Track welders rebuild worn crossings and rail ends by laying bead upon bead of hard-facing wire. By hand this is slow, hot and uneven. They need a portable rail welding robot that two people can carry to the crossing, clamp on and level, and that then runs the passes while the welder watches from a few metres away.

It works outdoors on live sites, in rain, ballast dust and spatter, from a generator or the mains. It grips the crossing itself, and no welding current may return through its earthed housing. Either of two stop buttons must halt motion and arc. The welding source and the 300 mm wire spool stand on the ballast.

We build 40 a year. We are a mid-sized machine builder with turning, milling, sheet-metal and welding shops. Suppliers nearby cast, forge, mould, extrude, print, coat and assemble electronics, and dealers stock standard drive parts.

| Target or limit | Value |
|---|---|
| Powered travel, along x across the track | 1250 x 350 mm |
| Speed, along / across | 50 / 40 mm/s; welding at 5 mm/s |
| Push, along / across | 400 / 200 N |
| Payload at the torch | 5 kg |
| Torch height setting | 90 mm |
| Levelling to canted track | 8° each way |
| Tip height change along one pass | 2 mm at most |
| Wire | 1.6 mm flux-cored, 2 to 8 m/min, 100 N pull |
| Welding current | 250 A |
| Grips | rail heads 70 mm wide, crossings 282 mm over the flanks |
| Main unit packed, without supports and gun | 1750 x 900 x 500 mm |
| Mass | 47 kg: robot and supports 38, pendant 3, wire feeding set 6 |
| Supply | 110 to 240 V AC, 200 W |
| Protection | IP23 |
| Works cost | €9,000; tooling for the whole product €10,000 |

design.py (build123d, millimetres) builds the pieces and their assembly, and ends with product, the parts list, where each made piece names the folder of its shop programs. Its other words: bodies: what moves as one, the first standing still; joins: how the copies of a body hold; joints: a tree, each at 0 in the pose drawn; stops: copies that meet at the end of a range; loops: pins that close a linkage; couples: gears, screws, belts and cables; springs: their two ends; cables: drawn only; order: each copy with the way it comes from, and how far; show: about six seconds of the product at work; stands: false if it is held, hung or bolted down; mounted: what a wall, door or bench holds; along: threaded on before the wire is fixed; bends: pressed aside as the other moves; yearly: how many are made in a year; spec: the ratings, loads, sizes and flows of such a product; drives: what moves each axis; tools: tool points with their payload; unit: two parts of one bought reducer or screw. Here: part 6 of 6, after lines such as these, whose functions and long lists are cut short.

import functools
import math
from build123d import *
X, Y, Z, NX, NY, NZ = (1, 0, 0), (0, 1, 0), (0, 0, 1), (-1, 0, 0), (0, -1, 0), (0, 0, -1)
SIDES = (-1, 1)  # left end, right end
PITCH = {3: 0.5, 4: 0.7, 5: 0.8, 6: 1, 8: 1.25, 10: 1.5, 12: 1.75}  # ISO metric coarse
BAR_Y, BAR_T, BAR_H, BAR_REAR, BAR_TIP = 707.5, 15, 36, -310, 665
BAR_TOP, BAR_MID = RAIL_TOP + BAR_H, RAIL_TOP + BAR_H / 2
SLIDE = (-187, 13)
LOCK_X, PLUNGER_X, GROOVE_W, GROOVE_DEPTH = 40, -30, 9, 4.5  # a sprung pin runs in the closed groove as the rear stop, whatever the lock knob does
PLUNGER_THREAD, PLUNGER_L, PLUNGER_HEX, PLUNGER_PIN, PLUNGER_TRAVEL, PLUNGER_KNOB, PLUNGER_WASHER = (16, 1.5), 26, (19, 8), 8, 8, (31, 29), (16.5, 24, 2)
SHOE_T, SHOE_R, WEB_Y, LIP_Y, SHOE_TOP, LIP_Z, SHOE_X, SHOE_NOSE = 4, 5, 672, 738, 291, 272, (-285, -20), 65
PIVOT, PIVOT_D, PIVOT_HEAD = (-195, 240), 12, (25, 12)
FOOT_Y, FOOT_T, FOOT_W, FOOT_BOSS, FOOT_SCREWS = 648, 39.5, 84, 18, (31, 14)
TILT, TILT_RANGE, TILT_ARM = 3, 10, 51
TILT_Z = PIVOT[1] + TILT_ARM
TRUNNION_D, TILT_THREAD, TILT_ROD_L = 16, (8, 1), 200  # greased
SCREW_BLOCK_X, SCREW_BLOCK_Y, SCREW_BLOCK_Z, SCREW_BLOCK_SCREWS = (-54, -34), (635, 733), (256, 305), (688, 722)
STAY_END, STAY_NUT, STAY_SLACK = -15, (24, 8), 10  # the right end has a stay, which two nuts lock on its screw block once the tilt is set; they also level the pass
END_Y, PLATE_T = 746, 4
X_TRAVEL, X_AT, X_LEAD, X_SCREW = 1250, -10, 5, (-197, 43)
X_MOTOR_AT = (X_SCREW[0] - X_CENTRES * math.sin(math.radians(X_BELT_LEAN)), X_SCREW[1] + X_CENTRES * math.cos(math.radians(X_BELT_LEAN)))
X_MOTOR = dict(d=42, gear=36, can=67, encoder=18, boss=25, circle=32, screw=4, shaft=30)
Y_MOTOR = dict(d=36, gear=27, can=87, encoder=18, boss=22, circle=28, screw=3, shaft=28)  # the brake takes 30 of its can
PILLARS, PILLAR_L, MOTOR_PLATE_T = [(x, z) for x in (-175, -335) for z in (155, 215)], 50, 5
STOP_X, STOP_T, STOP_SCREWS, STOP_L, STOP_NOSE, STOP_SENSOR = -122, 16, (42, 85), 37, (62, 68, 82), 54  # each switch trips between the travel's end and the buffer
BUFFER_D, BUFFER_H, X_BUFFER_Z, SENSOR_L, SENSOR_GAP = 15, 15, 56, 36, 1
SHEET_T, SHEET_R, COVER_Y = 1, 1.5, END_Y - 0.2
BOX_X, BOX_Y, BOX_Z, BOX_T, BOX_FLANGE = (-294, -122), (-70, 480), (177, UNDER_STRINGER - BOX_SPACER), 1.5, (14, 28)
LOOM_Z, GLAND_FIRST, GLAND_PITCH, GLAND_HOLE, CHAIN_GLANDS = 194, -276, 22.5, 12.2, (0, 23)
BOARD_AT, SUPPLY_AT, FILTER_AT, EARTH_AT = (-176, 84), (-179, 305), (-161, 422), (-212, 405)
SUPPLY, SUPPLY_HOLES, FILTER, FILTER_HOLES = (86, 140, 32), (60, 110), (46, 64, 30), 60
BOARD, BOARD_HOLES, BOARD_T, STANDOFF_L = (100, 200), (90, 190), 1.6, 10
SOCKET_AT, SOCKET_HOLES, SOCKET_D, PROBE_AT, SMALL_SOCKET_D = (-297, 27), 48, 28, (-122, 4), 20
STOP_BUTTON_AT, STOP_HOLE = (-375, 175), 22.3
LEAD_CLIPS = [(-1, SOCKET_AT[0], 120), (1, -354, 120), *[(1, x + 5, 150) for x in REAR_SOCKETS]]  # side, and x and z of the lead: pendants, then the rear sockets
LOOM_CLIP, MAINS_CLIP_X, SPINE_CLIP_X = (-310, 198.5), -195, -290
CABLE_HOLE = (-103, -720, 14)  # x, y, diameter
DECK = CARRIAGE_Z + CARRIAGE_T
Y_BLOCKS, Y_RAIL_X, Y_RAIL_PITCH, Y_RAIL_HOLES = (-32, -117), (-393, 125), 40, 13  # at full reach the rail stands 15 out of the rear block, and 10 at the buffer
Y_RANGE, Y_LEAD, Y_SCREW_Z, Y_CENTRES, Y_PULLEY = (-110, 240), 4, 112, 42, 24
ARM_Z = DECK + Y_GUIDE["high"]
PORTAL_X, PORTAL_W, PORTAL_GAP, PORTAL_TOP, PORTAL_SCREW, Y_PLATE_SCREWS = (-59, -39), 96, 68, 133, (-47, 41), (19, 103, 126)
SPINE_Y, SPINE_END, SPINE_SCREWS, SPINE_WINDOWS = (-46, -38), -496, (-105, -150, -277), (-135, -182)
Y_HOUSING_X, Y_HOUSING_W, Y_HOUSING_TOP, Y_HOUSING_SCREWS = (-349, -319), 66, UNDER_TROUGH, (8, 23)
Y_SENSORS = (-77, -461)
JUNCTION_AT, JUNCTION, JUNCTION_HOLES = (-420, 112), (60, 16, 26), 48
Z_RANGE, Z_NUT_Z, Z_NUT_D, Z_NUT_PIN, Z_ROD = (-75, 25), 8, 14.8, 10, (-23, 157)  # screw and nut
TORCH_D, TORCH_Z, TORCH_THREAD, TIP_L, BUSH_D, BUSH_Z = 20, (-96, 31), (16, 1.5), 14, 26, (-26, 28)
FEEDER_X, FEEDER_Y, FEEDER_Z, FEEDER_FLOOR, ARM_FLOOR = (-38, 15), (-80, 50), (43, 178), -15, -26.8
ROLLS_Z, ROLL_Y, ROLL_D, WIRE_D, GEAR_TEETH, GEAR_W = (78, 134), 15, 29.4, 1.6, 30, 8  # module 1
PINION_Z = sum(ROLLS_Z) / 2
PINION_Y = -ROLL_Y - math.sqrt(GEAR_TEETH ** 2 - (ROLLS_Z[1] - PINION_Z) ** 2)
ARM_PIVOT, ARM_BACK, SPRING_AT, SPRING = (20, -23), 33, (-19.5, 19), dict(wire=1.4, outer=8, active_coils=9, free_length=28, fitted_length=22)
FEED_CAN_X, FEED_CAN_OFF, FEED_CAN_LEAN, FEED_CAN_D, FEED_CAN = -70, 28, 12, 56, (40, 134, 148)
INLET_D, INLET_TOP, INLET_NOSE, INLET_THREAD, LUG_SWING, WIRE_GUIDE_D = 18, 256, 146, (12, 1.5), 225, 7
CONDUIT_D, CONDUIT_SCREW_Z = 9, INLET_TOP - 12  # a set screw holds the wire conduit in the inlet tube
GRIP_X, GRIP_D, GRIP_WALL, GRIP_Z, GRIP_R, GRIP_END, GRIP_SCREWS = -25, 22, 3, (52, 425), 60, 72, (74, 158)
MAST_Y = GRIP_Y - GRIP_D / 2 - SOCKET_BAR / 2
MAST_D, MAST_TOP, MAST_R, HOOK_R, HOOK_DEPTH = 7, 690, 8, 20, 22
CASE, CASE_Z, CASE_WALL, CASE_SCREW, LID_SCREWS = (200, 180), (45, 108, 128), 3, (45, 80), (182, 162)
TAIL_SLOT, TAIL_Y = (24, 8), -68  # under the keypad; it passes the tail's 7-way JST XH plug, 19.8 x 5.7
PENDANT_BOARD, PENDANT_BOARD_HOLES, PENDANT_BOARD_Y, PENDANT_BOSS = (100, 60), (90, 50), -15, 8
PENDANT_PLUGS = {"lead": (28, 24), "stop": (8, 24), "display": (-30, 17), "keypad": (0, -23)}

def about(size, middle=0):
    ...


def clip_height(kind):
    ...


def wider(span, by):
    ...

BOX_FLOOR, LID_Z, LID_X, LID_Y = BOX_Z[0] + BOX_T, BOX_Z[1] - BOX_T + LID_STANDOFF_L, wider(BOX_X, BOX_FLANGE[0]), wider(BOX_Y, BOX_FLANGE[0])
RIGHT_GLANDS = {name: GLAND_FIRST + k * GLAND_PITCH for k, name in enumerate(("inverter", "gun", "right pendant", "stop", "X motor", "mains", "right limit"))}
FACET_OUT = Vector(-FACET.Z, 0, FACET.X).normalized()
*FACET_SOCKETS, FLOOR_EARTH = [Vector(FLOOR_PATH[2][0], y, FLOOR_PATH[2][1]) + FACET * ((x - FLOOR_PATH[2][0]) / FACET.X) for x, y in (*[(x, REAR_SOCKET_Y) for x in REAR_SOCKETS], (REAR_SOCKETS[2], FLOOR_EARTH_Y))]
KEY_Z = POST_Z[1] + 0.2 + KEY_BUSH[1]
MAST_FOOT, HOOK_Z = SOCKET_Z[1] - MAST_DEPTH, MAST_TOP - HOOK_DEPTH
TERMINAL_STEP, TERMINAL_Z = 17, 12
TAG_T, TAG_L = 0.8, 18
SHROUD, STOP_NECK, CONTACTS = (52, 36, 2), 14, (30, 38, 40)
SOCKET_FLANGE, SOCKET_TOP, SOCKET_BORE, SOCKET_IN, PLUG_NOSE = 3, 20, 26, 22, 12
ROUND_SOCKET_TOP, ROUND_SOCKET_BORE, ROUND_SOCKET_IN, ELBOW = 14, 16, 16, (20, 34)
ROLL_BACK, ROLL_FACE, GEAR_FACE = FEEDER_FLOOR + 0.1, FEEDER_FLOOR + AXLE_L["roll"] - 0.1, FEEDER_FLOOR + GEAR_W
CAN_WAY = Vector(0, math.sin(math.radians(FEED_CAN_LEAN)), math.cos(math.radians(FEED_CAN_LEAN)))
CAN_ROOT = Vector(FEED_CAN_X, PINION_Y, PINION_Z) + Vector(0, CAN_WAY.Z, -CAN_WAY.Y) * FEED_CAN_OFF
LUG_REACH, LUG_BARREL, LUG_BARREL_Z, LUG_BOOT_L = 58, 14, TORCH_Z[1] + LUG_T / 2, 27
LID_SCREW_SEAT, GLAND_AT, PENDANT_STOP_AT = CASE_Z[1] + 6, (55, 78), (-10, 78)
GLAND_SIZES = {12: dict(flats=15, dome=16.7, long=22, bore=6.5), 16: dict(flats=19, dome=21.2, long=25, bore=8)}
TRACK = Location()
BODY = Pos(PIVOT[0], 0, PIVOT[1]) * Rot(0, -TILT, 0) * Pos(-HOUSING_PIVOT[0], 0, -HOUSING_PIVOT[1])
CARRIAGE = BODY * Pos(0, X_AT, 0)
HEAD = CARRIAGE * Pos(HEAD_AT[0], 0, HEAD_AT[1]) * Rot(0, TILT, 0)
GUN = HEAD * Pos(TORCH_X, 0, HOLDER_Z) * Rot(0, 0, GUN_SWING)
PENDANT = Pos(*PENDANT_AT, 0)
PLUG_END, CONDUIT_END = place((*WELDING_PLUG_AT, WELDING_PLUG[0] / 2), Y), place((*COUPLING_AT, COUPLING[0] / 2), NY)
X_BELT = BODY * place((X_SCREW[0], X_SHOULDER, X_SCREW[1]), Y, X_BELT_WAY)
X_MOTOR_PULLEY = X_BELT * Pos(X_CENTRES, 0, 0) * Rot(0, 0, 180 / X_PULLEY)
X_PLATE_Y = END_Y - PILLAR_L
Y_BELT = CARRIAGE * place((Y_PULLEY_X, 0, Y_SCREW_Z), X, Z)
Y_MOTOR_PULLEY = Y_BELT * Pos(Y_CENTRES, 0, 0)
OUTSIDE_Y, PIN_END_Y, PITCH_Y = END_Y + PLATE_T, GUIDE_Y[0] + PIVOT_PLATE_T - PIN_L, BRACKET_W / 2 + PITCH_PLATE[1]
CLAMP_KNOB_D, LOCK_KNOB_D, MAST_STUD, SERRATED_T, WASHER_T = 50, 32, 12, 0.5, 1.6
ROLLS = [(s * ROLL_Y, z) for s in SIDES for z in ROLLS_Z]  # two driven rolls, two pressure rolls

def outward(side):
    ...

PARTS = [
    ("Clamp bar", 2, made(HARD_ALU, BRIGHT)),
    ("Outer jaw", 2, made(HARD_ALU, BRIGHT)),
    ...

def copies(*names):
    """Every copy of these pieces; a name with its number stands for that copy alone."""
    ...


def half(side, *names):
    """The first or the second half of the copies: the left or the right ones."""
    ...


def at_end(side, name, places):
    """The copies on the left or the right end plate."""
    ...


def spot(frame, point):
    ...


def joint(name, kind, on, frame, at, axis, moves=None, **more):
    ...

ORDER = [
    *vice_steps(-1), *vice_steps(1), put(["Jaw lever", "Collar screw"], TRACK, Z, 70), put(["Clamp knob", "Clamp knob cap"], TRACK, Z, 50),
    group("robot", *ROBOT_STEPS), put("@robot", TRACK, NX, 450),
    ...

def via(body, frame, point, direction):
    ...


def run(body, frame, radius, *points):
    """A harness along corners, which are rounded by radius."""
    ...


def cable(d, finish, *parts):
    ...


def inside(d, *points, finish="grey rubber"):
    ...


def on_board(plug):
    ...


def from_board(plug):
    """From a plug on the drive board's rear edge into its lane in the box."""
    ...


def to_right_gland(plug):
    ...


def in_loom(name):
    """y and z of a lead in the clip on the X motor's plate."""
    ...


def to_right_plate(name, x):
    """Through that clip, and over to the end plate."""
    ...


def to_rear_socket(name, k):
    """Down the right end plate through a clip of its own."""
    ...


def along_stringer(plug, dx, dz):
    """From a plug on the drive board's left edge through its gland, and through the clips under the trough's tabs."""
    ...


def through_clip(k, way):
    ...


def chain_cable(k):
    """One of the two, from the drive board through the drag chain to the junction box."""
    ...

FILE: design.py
def to_pendant_board(plug):
    return via("pendant", PENDANT, (PENDANT_PLUGS[plug][0], PENDANT_BOARD_Y + PENDANT_PLUGS[plug][1], PENDANT_PINS), NZ)


LANES = {"supply": -251, "X motor": -258.5, "stop": -264.5, "right pendant": -270.5, "gun": -277, "inverter": -283.5, "right limit": -130}
LOOM, FAN_Y, PAST_GLANDS, LEAD_Y = ("mains", "right pendant", "gun", "inverter", "stop"), BOX_Y[1] - 19, wider(BOX_Y, 40), END_Y - clip_height("lead")
SUPPLY_Y, FILTER_Y, TERMINALS, SWITCH_TOP = about(SUPPLY[1], SUPPLY_AT[1]), about(FILTER[1], FILTER_AT[1]), BOX_FLOOR + TERMINAL_Z, DECK + SENSOR_GAP + SENSOR_L
SWITCH_Y, Y_SWITCH_BACK, JUNCTION_Y, JUNCTION_TOP = END_Y - STOP_SENSOR, -Y_HOUSING_W / 2 - SENSOR_GAP - SENSOR_L, SPINE_Y[0] - JUNCTION[1] / 2, JUNCTION_AT[1] + JUNCTION[2] / 2
JUNCTION_FRONT, ALONG_SPINE, SOCKET_RIM = JUNCTION_AT[0] + JUNCTION[0] / 2, SPINE_Y[0] - clip_height("sensor"), SOCKET_AT[1] + SOCKET_D / 2
X_ENCODER, TO_X_ENCODER = Vector(X_MOTOR_AT[0], X_PLATE_Y - MOTOR_PLATE_T - X_MOTOR["gear"] - X_MOTOR["can"] - X_MOTOR["encoder"] / 2, X_MOTOR_AT[1]), Vector(RIGHT_GLANDS["X motor"] - X_MOTOR_AT[0], 0, LOOM_Z - X_MOTOR_AT[1])
HOOK_Y, HOOK_SEAT = MAST_Y + 2 * MAST_R + HOOK_R, HOOK_Z - HOOK_R + MAST_D / 2
GUN_PLUG = FACET_SOCKETS[1] + FACET_OUT * (ROUND_SOCKET_TOP + ELBOW[0]) - Vector(0, ELBOW[1], 0)
LUG_WAY = Vector(math.cos(math.radians(LUG_SWING)), math.sin(math.radians(LUG_SWING)), 0)
PENDANT_PINS, TAG_CORE, UNDER_X_MOTOR = CASE_Z[0] + CASE_WALL + PENDANT_BOSS + BOARD_T + 6, SERRATED_T + 2.5, 138

# Rails: mains 110-240 V, 3.8 A at most, from the mains socket through the fused filter to the supply; its earth is bonded to a locked stud on the floor and one in the box,
#        on bare metal, and through the serrated washers to the beam and the service cover. The feet are insulated from the beam, so no welding current can return by it.
#        27 V, 13 A from the supply to the drive board, in 2.5 mm2; behind the 15 A fuse and the 16 A stop relay K1 it feeds the three bridges: 7.5 A rated, 12.5 A peak.
#        Each bridge has a fuse and a shunt of its own in its plus lead. An INA201 amplifies the shunt for the controller; its comparator latches on too much current,
#        and holds all gate drivers off until the controller resets it.
#        From the three shunts the controller also holds the motors' joint mean draw over a second to 5.5 A, for 200 W from the mains.
#        From the board's step-down converters: 12 V, 1 A for the gates; 5 V, 1 A for the encoders; 3.3 V for controller and RS-485. The pendant makes its own 5 V.
# X motor 3 A (5 A peak): MOSFET bridge U4, U5, fuse 5 A, trip 6.5 A, with its encoder on J5.
# Y motor 1.5 A (2.5 A peak): bridge U6, U7, fuse 3 A, trip 3.4 A; two chain cables from J6, 4 x 0.34 mm2 for the motor and its brake, and 7 x 0.14 mm2 for its encoder and both Y limit switches.
# Feed motor 3 A (5 A peak): bridge U8, U9, fuse 5 A, trip 6.5 A, with its encoder on J7; gun socket and gun lead.
# X limit switches: J8 and J9. Temperature probe: J10. Pendant sockets: J11 and J12. Inverter: contact of K2 on J13.
# The stop has two channels, each through one contact of both buttons (J14), and through both pendant sockets in series; the cap links the socket that isn't used.
# Channel A feeds the coils of K1 and of the arc relay K2, channel B the gate drivers and K2's second transistor: either cuts the three motors and the arc.
# The controller reads both channels and the motor rail, and closes K1 once the rail is precharged. The Y brake's coil hangs on that rail, through a transistor that channel B feeds: either channel lets the brake close. There is no fan: at the full 189 W from the mains the box sheds up to 35 W, 28 W of it from the supply, and runs about 22 K over the air round it.
# The welding current, 250 A, runs from the inverter's plug through the lug, the torch tube and the contact tip into the wire, and returns through the rail.
# Wire, rolls and the brass tubes stand at its voltage; bush, feeder body, pinion rim and pressure knobs insulate them from the holder, the handle, the motor and the hand.
# The gun lead has 500 mm more than its longest way, in a loop on the ballast.
# The inverter with its return lead and the wire spool stand apart: they are left out, and the leads to them and the pendant's 5 m lead are drawn short
# Every lead leaves the box by a gland, and is clipped from there on, clear of all that moves.
CABLES = [
    inside(6, (RIGHT_GLANDS["mains"], FILTER_Y[1], LOOM_Z), (RIGHT_GLANDS["mains"], PAST_GLANDS[1], LOOM_Z), *to_rear_socket("mains", 2), finish="black rubber"),
    inside(6, (FILTER_AT[0], FILTER_Y[0], TERMINALS), (FILTER_AT[0], SUPPLY_Y[1], TERMINALS), finish="black rubber"),
    inside(3, (FILTER_AT[0] - FILTER[0] / 2, FILTER_AT[1] + 18, BOX_FLOOR + 8), (EARTH_AT[0], FILTER_AT[1] + 18, BOX_FLOOR + TAG_CORE), (EARTH_AT[0], EARTH_AT[1] + TAG_L, BOX_FLOOR + TAG_CORE), finish="green rubber"),
    cable(3, "green rubber", via("housing", BODY, FACET_SOCKETS[2] - FACET_OUT * (ROUND_SOCKET_IN - 4) - Vector(Y) * SMALL_SOCKET_D / 2, NY),
          via("housing", BODY, FLOOR_EARTH - FACET_OUT * (SHEET_T + TAG_CORE) + Vector(Y) * TAG_L, NY)),
    inside(7, *from_board("supply"), (LANES["supply"], SUPPLY_Y[0] + TERMINAL_STEP / 2, TERMINALS), (SUPPLY_AT[0] - SUPPLY[0] / 2, SUPPLY_Y[0] + TERMINAL_STEP / 2, TERMINALS), finish="red rubber"),
    inside(6, *to_right_gland("X motor")[:-1], X_ENCODER + TO_X_ENCODER, X_ENCODER + TO_X_ENCODER.normalized() * (X_MOTOR["d"] / 2 - 3)),
    inside(4, *to_right_gland("stop"), *to_right_plate("stop", STOP_BUTTON_AT[0] + 35)[:2], (STOP_BUTTON_AT[0], in_loom("stop")[0], STOP_BUTTON_AT[1]), (STOP_BUTTON_AT[0], END_Y - CONTACTS[2], STOP_BUTTON_AT[1])),
    inside(6, *to_right_gland("right pendant"), *to_right_plate("right pendant", LEAD_CLIPS[1][1]), (LEAD_CLIPS[1][1], LEAD_Y, 95), (SOCKET_AT[0], LEAD_Y, 70), (SOCKET_AT[0], LEAD_Y, SOCKET_RIM)),
    inside(6, *to_right_gland("gun"), *to_rear_socket("gun", 1)),
    inside(5, *to_right_gland("inverter"), *to_rear_socket("inverter", 0)),
    inside(3, on_board("right limit"), (on_board("right limit")[0], SUPPLY_Y[0] - 33, LOOM_Z), *[(LANES["right limit"], y, LOOM_Z) for y in (SUPPLY_Y[0] - 13, FILTER_Y[1] - 2)],
           *[(RIGHT_GLANDS["right limit"], y, LOOM_Z) for y in (FAN_Y + 6, X_PLATE_Y)], through_clip(4, -1), through_clip(4, 1),
           (through_clip(4, 1)[0], 712, 135), (STOP_X, SWITCH_Y, 135), (STOP_X, SWITCH_Y, SWITCH_TOP), finish="black rubber"),
    inside(6, *along_stringer("left pendant", -1.8, 0), (SOCKET_AT[0], -LEAD_Y, 215), (SOCKET_AT[0], -LEAD_Y, SOCKET_RIM)),
    inside(3, *along_stringer("left limit", 2.7, -1.6), (-285, through_clip(2, -1)[1], 210), (-285, *through_clip(2, -1)[1:]), through_clip(1, 1),
           (through_clip(1, 1)[0], -712, 135), (STOP_X, -SWITCH_Y, 135), (STOP_X, -SWITCH_Y, SWITCH_TOP), finish="black rubber"),
    inside(3, *along_stringer("probe", 2.7, 1.6), (-235, *through_clip(3, -1)[1:]), through_clip(3, 1), (*through_clip(0, 1)[:2], 150), through_clip(0, 1), through_clip(0, -1),
           (*CABLE_HOLE[:2], through_clip(0, -1)[2]), (*CABLE_HOLE[:2], PROBE_AT[1]), (PROBE_AT[0], CABLE_HOLE[1], PROBE_AT[1]), (PROBE_AT[0], ROUND_SOCKET_IN - OUTSIDE_Y, PROBE_AT[1]), finish="black rubber"),
    chain_cable(0), chain_cable(1),
    cable(5, "grey rubber", run("carriage", CARRIAGE, 16, *[(x, ALONG_SPINE, JUNCTION_AT[1] + 1.5) for x in (JUNCTION_FRONT, SPINE_CLIP_X + 25)], *[(x, ALONG_SPINE, UNDER_X_MOTOR) for x in (-238, -214)],
                                (-202, 0, Y_SCREW_Z + Y_CENTRES), (PORTAL_X[1] - Y_MOTOR["gear"] - Y_MOTOR["can"] - Y_MOTOR["encoder"], 0, Y_SCREW_Z + Y_CENTRES))),
    cable(3, "black rubber", run("carriage", CARRIAGE, 10, *[(x, ALONG_SPINE, JUNCTION_AT[1] - 2.5) for x in (JUNCTION_FRONT, -102)], (-102, -83, Y_SCREW_Z),
                                 (Y_SENSORS[0], -83, Y_SCREW_Z), (Y_SENSORS[0], Y_SWITCH_BACK, Y_SCREW_Z))),
    cable(3, "black rubber", run("carriage", CARRIAGE, 10, *[(JUNCTION_AT[0] - 14, y, Y_SCREW_Z) for y in (SPINE_Y[0] - JUNCTION[1], -83)],
                                 (Y_SENSORS[1], -83, Y_SCREW_Z), (Y_SENSORS[1], Y_SWITCH_BACK, Y_SCREW_Z))),
    # gun lead
    cable(7, "dark grey rubber", via("housing", BODY, GUN_PLUG, NY), via("track", TRACK, (-440, 420, 170), (-0.3, -0.2, -1)), via("track", TRACK, (-560, 370, 4), (-1, -0.4, 0)),
          via("track", TRACK, (-670, 230, 4), (0.1, -1, 0)), via("track", TRACK, (-625, 100, 170), (0.2, -0.3, 1)), via("housing", BODY, (-545, 40, 140), (0.1, -0.2, 1)),
          via("housing", BODY, (-500, 12, 230), (1, -0.15, 0.5)), via("housing", BODY, (-300, -2, 272), (1, -0.1, 0.15)),
          via("gun", GUN, (GRIP_X, HOOK_Y + 9, HOOK_SEAT + 13), (1, -0.1, -0.2)), via("gun", GUN, (22, -54, 610), (0, 0.15, -1)), via("gun", GUN, (-10, -42, 510), (-0.45, 0.05, -1)),
          via("gun", GUN, (-48, -40, 410), (-0.15, 0, -1)), via("gun", GUN, (-60, -38, 285), NZ), via("gun", GUN, CAN_ROOT + CAN_WAY * 141 - Vector(0, CAN_WAY.Z, -CAN_WAY.Y) * (FEED_CAN_D / 2 + 1), (0, CAN_WAY.Z, -CAN_WAY.Y))),
    # welding lead
    cable(13, "black rubber", via("track", PLUG_END, (0, 0, 0), NZ), via("track", TRACK, (-760, 100, 10), (1, -0.7, 0)), via("housing", BODY, (-560, 0, 110), (0, -0.1, 1)),
          via("housing", BODY, (-495, -6, 232), (1, -0.1, 0.45)), via("housing", BODY, (-300, -16, 268), (1, -0.1, 0.15)),
          via("gun", GUN, (GRIP_X, HOOK_Y - 1, HOOK_SEAT + 7.5), (1, -0.1, -0.2)), via("gun", GUN, (22, -68, 600), (0, 0.1, -1)), via("gun", GUN, (-10, -58, 505), (-0.45, 0.05, -1)),
          via("gun", GUN, (-48, -58, 405), (-0.15, 0, -1)), via("gun", GUN, (-56, -64, 240), (-0.1, -0.1, -1)), via("gun", GUN, LUG_WAY * 125 + Vector(0, 0, 95), NZ),
          via("gun", GUN, LUG_WAY * LUG_REACH + Vector(0, 0, LUG_BARREL_Z), -LUG_WAY)),
    # wire conduit, and the wire in the gun
    cable(CONDUIT_D, "#23262b rubber", via("track", CONDUIT_END, (0, 0, 0), NZ), via("track", TRACK, (-884, 500, 170), Z), via("track", TRACK, (-882, 492, 500), (0.1, -0.05, 1)), via("track", TRACK, (-696, 406, 742), (1, -0.46, 0.75)),
          via("gun", GUN, (GRIP_X, HOOK_Y - 2, HOOK_SEAT + 20), (1, -0.3, -0.35)), via("gun", GUN, (22, -40, 520), (-0.05, 0.3, -1)), via("gun", GUN, (0, 0, INLET_TOP + 20), NZ), via("gun", GUN, (0, 0, FEEDER_Z[1] + 2), NZ)),
    cable(WIRE_D, "steel", via("gun", GUN, (0, 0, FEEDER_Z[1] + 2), NZ), via("gun", GUN, (0, 0, TORCH_Z[0] - TIP_L - 20), NZ)),
    # pendant lead, and the pendant's own wires
    cable(7, "black rubber", via("housing", BODY, (SOCKET_AT[0], OUTSIDE_Y + SOCKET_TOP + ELBOW[0], SOCKET_AT[1] - ELBOW[1]), NZ), via("track", TRACK, (-459, 891, 4), (-1, 0.1, 0)),
          via("track", TRACK, (-612, 885, 4), (-1, 0.1, 0)), via("track", TRACK, (-780, 1000, 20), (-1, 0.2, 0.3)), via("pendant", PENDANT, (GLAND_AT[0], CASE[1] / 2 + GLAND_SIZES[16]["long"] + 5, GLAND_AT[1]), NY),
          via("pendant", PENDANT, (GLAND_AT[0], CASE[1] / 2 - 12, GLAND_AT[1]), NY), to_pendant_board("lead")),
    cable(3, "red rubber", via("pendant", PENDANT, (PENDANT_STOP_AT[0], CASE[1] / 2 - CASE_WALL - CONTACTS[2], PENDANT_STOP_AT[1]), NY), to_pendant_board("stop")),
    cable(3, "grey rubber", via("pendant", PENDANT, (-38, 36, CASE_Z[2] - 14), NZ), to_pendant_board("display")),
    cable(1, "grey rubber", via("pendant", PENDANT, (0, TAIL_Y, CASE_Z[2]), NZ), to_pendant_board("keypad")),  # a flat tail, 17.5 wide
]

# ================================================================ product
TURN = 360
OVER_THE_RAIL, END_PLATES = {"Y": Y_RANGE[1]}, copies("Left end plate", "Right end plate")
STAY_TURNS, STAY_OFF = (TURN * run / TILT_THREAD[1] for run in (STAY_SLACK, STAY_END - SCREW_BLOCK_X[1] + 1))
STAY_FREE = {f"stay nut {k}": STAY_TURNS for k in (1, 2)}  # both nuts are run back while the tilt is set
WEAVE = [{"move": {"X": -330 + 55 * k, "Y": -50 + 22 * (-1) ** k, "wire feed": 400 * k}, "seconds": 0.3, "steady": True} for k in range(1, 13)]

product = {
    "name": "Portable two-axis rail surfacing robot",
    "yearly": 40,
    "pieces": {name: entry if "bought" in entry else {"folder": name.lower().replace(" ", "_"), **entry} for name, _, entry in PARTS},
    "bodies": {
        "track": copies("Clamp bar"),
        "shoes": copies("Left shoe", "Right shoe", "Left bar guide", "Right bar guide", "Guide liner", "Liner screw, thread lock", "Lower liner screw, thread lock",
                        "Guide screw, thread lock", "Fin screw, thread lock", "Lock knob", "Plunger washer", "Stop plunger, thread lock", "Pivot plate", "Pivot plate screw", "Tilt bearing housing ring",
                        "Tilt pin", "Pin set screw, thread lock", "Tilt spacer", "Tilt pin washer", "Tilt pin screw, thread lock", "Screw block", "Screw block screw, thread lock", "Web screw, thread lock"),
        "tilt screw": copies("Tilt knob", "Tilt knob screw", "Tilt rod", "Tilt bearing shaft ring", "Tilt rod nut"),
        "trunnion": copies("Trunnion nut-1"),
        "stay": copies("Trunnion nut-2", "Stay rod, thread lock"),
        **{f"stay nut {k}": [f"Stay nut-{k}"] for k in (1, 2)},
        **{f"stop pin {k}": [f"Stop pin-{k}"] for k in (1, 2)},
        "housing": copies(
            "Beam", "Grommet", "Tilt foot", "Foot pad", "Foot bush", "Foot washer", "Foot screw, thread lock",
            "X rail", "X rail screw", "Bearing block", "X thrust bearing outer ring", "X bearing shim", "X tail bearing outer ring", "Bearing cap", "Cap screw",
            "X motor plate", "Motor pillar", "Pillar washer", "Pillar screw, thread lock", "X motor", "X motor screw", "X belt", "Stop block", "Stop block screw, thread lock", "X buffer", "X limit switch", "X switch nut",
            "Chain trough", "Trough screw", "Trough clip", "Trough nut", "Drag chain", "Chain bracket-1", "Fixed end screw, thread lock",
            "End seal", "Left end plate", "Right end plate", "End plate screw, thread lock", "Front post", "Rear post", "Post screw, thread lock", "Stringer", "Tube insert", "Stringer screw, thread lock",
            "Floor", "Serrated washer", "Floor screw", "Floor clinch nut", "Skirt", "Skirt screw, thread lock", "Brush back", "Upper brush",
            "Roof", "Roof clinch nut", "Roof screw, thread lock", "Roof stud", "Roof nut", "Fascia", "Service cover", "Cover gasket", "Catch stud", "Cover catch", "Catch nut, thread lock",
            "Cover screw", "Carrying handle", "Electrics box", "Box clinch nut", "Box spacer", "Hanger screw, thread lock", "Box gland", "Box gland nut", "Lid standoff", "Box gasket", "Box lid", "Box lid screw",
            "Power supply", "Supply screw, thread lock", "Mains filter", "Filter stud", "Filter nut", "Earth stud", "Earth washer", "Earth tag", "Earth nut",
            "Board standoff", "Drive board", "Board screw", "Stop shroud-1", "Stop button-1", "Stop contacts-1", "Pendant socket", "Socket screw", "Socket nut", "Pendant socket cap",
            "Pendant plug", "Probe socket", "Probe socket cap", "Inverter socket", "Gun socket", "Mains socket", "Gun plug", "Socket lock nut", "Cable clip", "Clip screw", "Clip nut", "Blanking screw", "Blanking nut",
            "Lead stud", "Lead clip", "Lead nut, thread lock", "Loom clip", "Mains clip", "Loom screw", "Loom nut, thread lock"),
        "X screw": copies("X ball screw", "X screw pulley", "Pulley screw-1", "Screw spacer", "X thrust bearing inner ring", "X bearing nut", "X tail bearing inner ring", "X circlip"),
        "X motor": copies("X motor shaft", "X motor pulley", "Pulley screw-2"),
        "carriage": copies(
            "Carriage plate", "X rail block", "X block screw", "X nut housing", "X housing screw", "X ball nut", "X nut screw", "Y rail block", "Y rail wiper", "Y block screw",
            "Portal", "Spine", "Scraper", "Deck screw", "End block", "End block screw", "Y buffer", "Y tail buffer", "Y limit switch", "Y switch nut", "Junction box", "Junction screw",
            "Spine clip", "Spine clip screw, thread lock", "Chain post", "Chain post screw, thread lock", "Chain bracket-2", "Moving end screw, thread lock",
            "Y thrust bearing outer ring", "Y bearing shim", "Y tail bearing outer ring", "Y motor plate", "Y plate screw", "Y motor", "Y motor screw", "Y belt"),
        "Y screw": copies("Y ball screw", "Y thrust bearing inner ring", "Y bearing nut", "Y tail bearing inner ring", "Y circlip", "Y pulley-1", "Pulley screw-3"),
        "Y motor": copies("Y motor shaft", "Y pulley-2", "Pulley screw-4"),
        "arm": copies("Arm", "Y rail", "Y rail screw", "Y nut housing", "Y housing screw", "Y ball nut", "Y nut screw", "Head bracket", "Head clamp", "Head screw"),
        "head": copies("Post guide", "Pitch plate", "Pitch pin", "Pitch bearing", "Pitch knob", "Pitch washer", "Pitch spring", "Pitch screw, thread lock", "Guide cover", "Guide cover screw", "Height nut"),
        "gun": copies("Post", "Holder sleeve", "Holder screw", "Torch clamp", "Draw rod", "Holder knob", "Torch screw", "Insulating bush", "Torch tube", "Contact tip", "Wire liner", "Entry nipple",
                      "Welding lug", "Lug boot", "Feeder flange", "Flange screw, thread lock", "Flange set screw",
                      "Feeder body", "Axle insert", "Inlet tube", "Conduit set screw", "Wire guide", "Feed motor", "Feed encoder", "Feed motor screw", *half(-1, "Roll axle, thread lock"), "Arm axle, thread lock",
                      "Pressure spring", "Pressure knob", "Feeder window", "Window screw", "Gun handle", "Handle plug", "Mast socket", "Grip screw", "Cable mast", "Mast knob"),
        "height key": copies("Height rod", "Thrust collar", "Collar pin", "Key bush", "Height key", "Height key screw"),
        "wire feed": copies("Feed shaft", "Feed pinion", "Pinion hub", "Pinion washer", "Pinion screw"),
        "pendant": copies("Guard loop", "Guard plate", "Loop screw", "Loop nut", "Pendant case", "Case screw", "Case nut", "Pendant board", "Pendant board screw", "Cable gland", "Gland nut",
                          "Pendant lid", "Lid screw", "Display", "Keypad", "Stop shroud-2", "Stop button-2", "Stop contacts-2"),
        **{f"pressure arm {k}": [f"Pressure arm-{k}", f"Roll axle, thread lock-{k + 2}"] for k in (1, 2)},
        **{f"roll {k}": [f"Feed roll-{k}"] for k in (1, 2, 3, 4)},
    },
    "joins": [
        *[[f"Pawl pin-{k}", f"Outer jaw-{k}", "press"] for k in (1, 2)],
        *[[f"Pawl pin-{k + 2}", f"Inner clamp-{k}", "press"] for k in (1, 2)],
        *[[f"Tube insert-{k}", f"Stringer-{2 - k % 2}", "press"] for k in (1, 2, 3, 4)],
        *[[copy, "Floor-1", "press"] for copy in copies("Floor clinch nut", "Earth stud-2")],
        *[[copy, "Roof-1", "press"] for copy in copies("Roof clinch nut", "Roof stud")],
        *[[copy, "Service cover-1", "press"] for copy in copies("Catch stud")],
        *[[copy, "Feeder body-1", "glue"] for copy in copies("Axle insert")],  # epoxy in the thread
        ["Stay rod, thread lock-1", "Trunnion nut-2", "glue"],  # high-strength thread lock
        *[[copy, "Electrics box-1", "press"] for copy in copies("Board standoff", "Lid standoff", "Filter stud", "Earth stud-1", "Box clinch nut")],
        *[[copy, plate, "press"] for s, plate in zip(SIDES, END_PLATES) for copy in at_end(s, "Lead stud", LEAD_CLIPS)],
        *[[seal, plate, "glue"] for seal, plate in zip(copies("End seal"), END_PLATES)], ["Box gasket-1", "Box lid-1", "glue"],
        *[[f"Pitch pin-{k}", f"Pitch plate-{(k + 1) // 2}", "press"] for k in (1, 2, 3, 4)],
        *[["Collar pin-1", copy, "press"] for copy in copies("Thrust collar", "Height rod")],
        *[[copy, "Gun handle-1", "press"] for copy in copies("Handle plug")],
        ["Upper brush-1", "Brush back-1", "crimp"], ["Brush back-1", "Fascia-1", "glue"], ["Wire guide-1", "Feeder body-1", "press"],
        ["Insulating bush-1", "Torch tube-1", "glue"],  # heat-resistant epoxy
        ["Insulating bush-1", "Torch clamp-1", "clamp"], ["Lug boot-1", "Welding lug-1", "glue"], ["Cover gasket-1", "Service cover-1", "glue"],
        ["Display-1", "Pendant lid-1", "glue"], ["Keypad-1", "Pendant lid-1", "glue"],
    ],
    "joints": [
        joint("set-up slide", "slide", "track", TRACK, (0, -BAR_Y, BAR_TOP), X, "shoes", range=list(SLIDE), holds_by=["Lock knob-1", "Clamp bar-1"]),
        *[joint(f"stop pin {k}", "slide", "shoes", TRACK, (PLUNGER_X, s * WEB_Y, BAR_MID), outward(-s), range=[0, PLUNGER_TRAVEL]) for k, s in enumerate(SIDES, 1)],
        joint("tilt", "hinge", "shoes", TRACK, (PIVOT[0], 0, PIVOT[1]), Y, "housing", range=[-TILT_RANGE, TILT_RANGE], after={**OVER_THE_RAIL, **STAY_FREE}),
        joint("tilt screw", "hinge", "shoes", TRACK, (SCREW_BLOCK_X[1], -FOOT_Y, TILT_Z), X, after=STAY_FREE),
        joint("trunnion", "slide", "shoes", TRACK, (PIVOT[0], -FOOT_Y, TILT_Z), X),
        joint("stay", "slide", "shoes", TRACK, (PIVOT[0], FOOT_Y, TILT_Z), X),
        joint("stay nut 1", "screw", "stay", TRACK, (SCREW_BLOCK_X[0], FOOT_Y, TILT_Z), NX, pitch=TILT_THREAD[1], range=[0, STAY_TURNS]),
        joint("stay nut 2", "screw", "stay", TRACK, (SCREW_BLOCK_X[1], FOOT_Y, TILT_Z), X, pitch=TILT_THREAD[1], range=[0, STAY_OFF], comes_out=True),
        joint("X", "slide", "housing", CARRIAGE, (X_SCREW[0], 0, X_SCREW[1]), Y, "carriage", range=[-X_TRAVEL / 2 - X_AT, X_TRAVEL / 2 - X_AT]),
        joint("X screw", "hinge", "housing", X_BELT, (0, 0, 0), Z),
        joint("X motor", "hinge", "housing", X_MOTOR_PULLEY, (0, 0, 0), Z),
        joint("Y", "slide", "carriage", CARRIAGE, (sum(Y_BLOCKS) / 2, 0, ARM_Z), X, "arm", range=list(Y_RANGE)),
        joint("Y screw", "hinge", "carriage", Y_BELT, (0, 0, 0), Z),
        joint("Y motor", "hinge", "carriage", Y_MOTOR_PULLEY, (0, 0, 0), Z),
        joint("pitch", "hinge", "arm", HEAD, (0, 0, 0), Y, "head", range=[-TILT_RANGE, TILT_RANGE], after=OVER_THE_RAIL, holds_by=["Post guide-1", "Head bracket-1"]),
        joint("Z", "slide", "head", HEAD, (0, 0, 0), Z, "gun", range=list(Z_RANGE), after=OVER_THE_RAIL),
        joint("height key", "hinge", "gun", HEAD, (0, 0, KEY_Z), Z),
        joint("wire feed", "hinge", "gun", GUN, (GEAR_FACE, PINION_Y, PINION_Z), X),
        *[joint(f"pressure arm {k + 1}", "hinge", "gun", GUN, (FEEDER_FLOOR, ARM_PIVOT[0], z + ARM_PIVOT[1]), NX, range=[0, 3]) for k, z in enumerate(ROLLS_Z)],
        *[joint(f"roll {k + 1}", "hinge", "gun" if y < 0 else f"pressure arm {k - 1}", GUN, (GEAR_FACE, y, z), X) for k, (y, z) in enumerate(ROLLS)],
        joint("pendant", "slide", "track", PENDANT, (0, 0, 0), Z, range=[0, 150], loose=True),  # it lies on the ballast, and the welder carries it about on its lead
    ],
    "stops": [
        {"joint": "set-up slide", "at": SLIDE[0], "between": ["Stop pin-1", "Clamp bar-1"]},
        {"joint": "set-up slide", "at": SLIDE[1], "between": ["Left bar guide-1", "Stop collar-1"]},
        *[{"joint": "pitch", "at": s * TILT_RANGE, "between": ["Pitch pin-1", "Head bracket-1"]} for s in SIDES],
        {"joint": "Z", "at": Z_RANGE[0], "between": ["Thrust collar-1", "Height nut-1"]},
        {"joint": "Z", "at": Z_RANGE[1], "between": ["Post-1", "Height nut-1"]},
    ],

    "loops": [{"between": ["housing", body], "type": "slot", "at": [PIVOT[0], s * FOOT_Y, TILT_Z], "axis": list(Y), "along": list(Z)} for body, s in zip(("trunnion", "stay"), SIDES)],
    "couples": [
        {"follows": "trunnion", "drive": "tilt screw", "ratio": -TILT_THREAD[1] / TURN, "between": ["Trunnion nut-1", "Tilt rod-1"]},
        {"follows": "X screw", "drive": "X", "ratio": -TURN / X_LEAD, "between": ["X ball screw-1", "X ball nut-1"], "unit": True},
        {"follows": "X motor", "drive": "X screw", "between": ["X motor pulley-1", "X screw pulley-1"], "belt": "X belt-1"},
        {"follows": "Y screw", "drive": "Y", "ratio": -TURN / Y_LEAD, "between": ["Y ball screw-1", "Y ball nut-1"], "unit": True},
        {"follows": "Y motor", "drive": "Y screw", "between": ["Y pulley-2", "Y pulley-1"], "belt": "Y belt-1"},
        {"follows": "Z", "drive": "height key", "ratio": PITCH[8] / TURN, "between": ["Height nut-1", "Height rod-1"]},
        *[{"follows": f"roll {k}", "drive": "wire feed", "ratio": -1, "between": [f"Feed roll-{k}", "Feed pinion-1"]} for k in (1, 2)],
        *[{"follows": f"roll {k + 2}", "drive": f"roll {k}", "ratio": -1, "between": [f"Feed roll-{k + 2}", f"Feed roll-{k}"]} for k in (1, 2)],
    ],
    "springs": [{"copy": f"Pressure spring-{k + 1}", "from": ["gun", spot(GUN, (SPRING_AT[0], ARM_BACK + SPRING["fitted_length"], z + SPRING_AT[1]))],
                 "to": [f"pressure arm {k + 1}", spot(GUN, (SPRING_AT[0], ARM_BACK, z + SPRING_AT[1]))]} for k, z in enumerate(ROLLS_Z)],
    "bends": [["Upper brush-1", copy] for copy in copies("Arm", "Y rail", "Scraper")],
    "drives": [
        {"joint": "X", "by": ["X motor-1", "X motor shaft-1"], "rated": 400, "peak": 650, "speed": 50, "brake": False},
        {"joint": "Y", "by": ["Y motor-1", "Y motor shaft-1"], "rated": 200, "peak": 265, "speed": 40, "brake": True},
        {"joint": "wire feed", "by": ["Feed motor-1", "Feed shaft-1"], "rated": 2.3, "peak": 4, "speed": 660, "brake": False},
    ],
    "tools": [{"on": "Contact tip-1", "at": spot(GUN, (0, 0, TORCH_Z[0] - TIP_L)), "payload_kg": 5}],
    "cables": CABLES,
    "order": ORDER,
    "show": [{"move": {"X": -330, "Y": -50}, "seconds": 1.2}, *WEAVE, {"move": {"X": 600, "Y": 200}, "seconds": 1.2}, {"move": {"X": 0, "Y": 0}, "seconds": 1}],
    "stands": False,  # it overhangs the crossing, and the vices hold it
    "mounted": copies("Clamp bar"),  # clamped on the crossing
    # 38 kg robot with its supports, 3 kg pendant, 6 kg wire feeding set
    "spec": {"grams": 47000, "volts": 230, "watts": 200, "ip": 23},
}
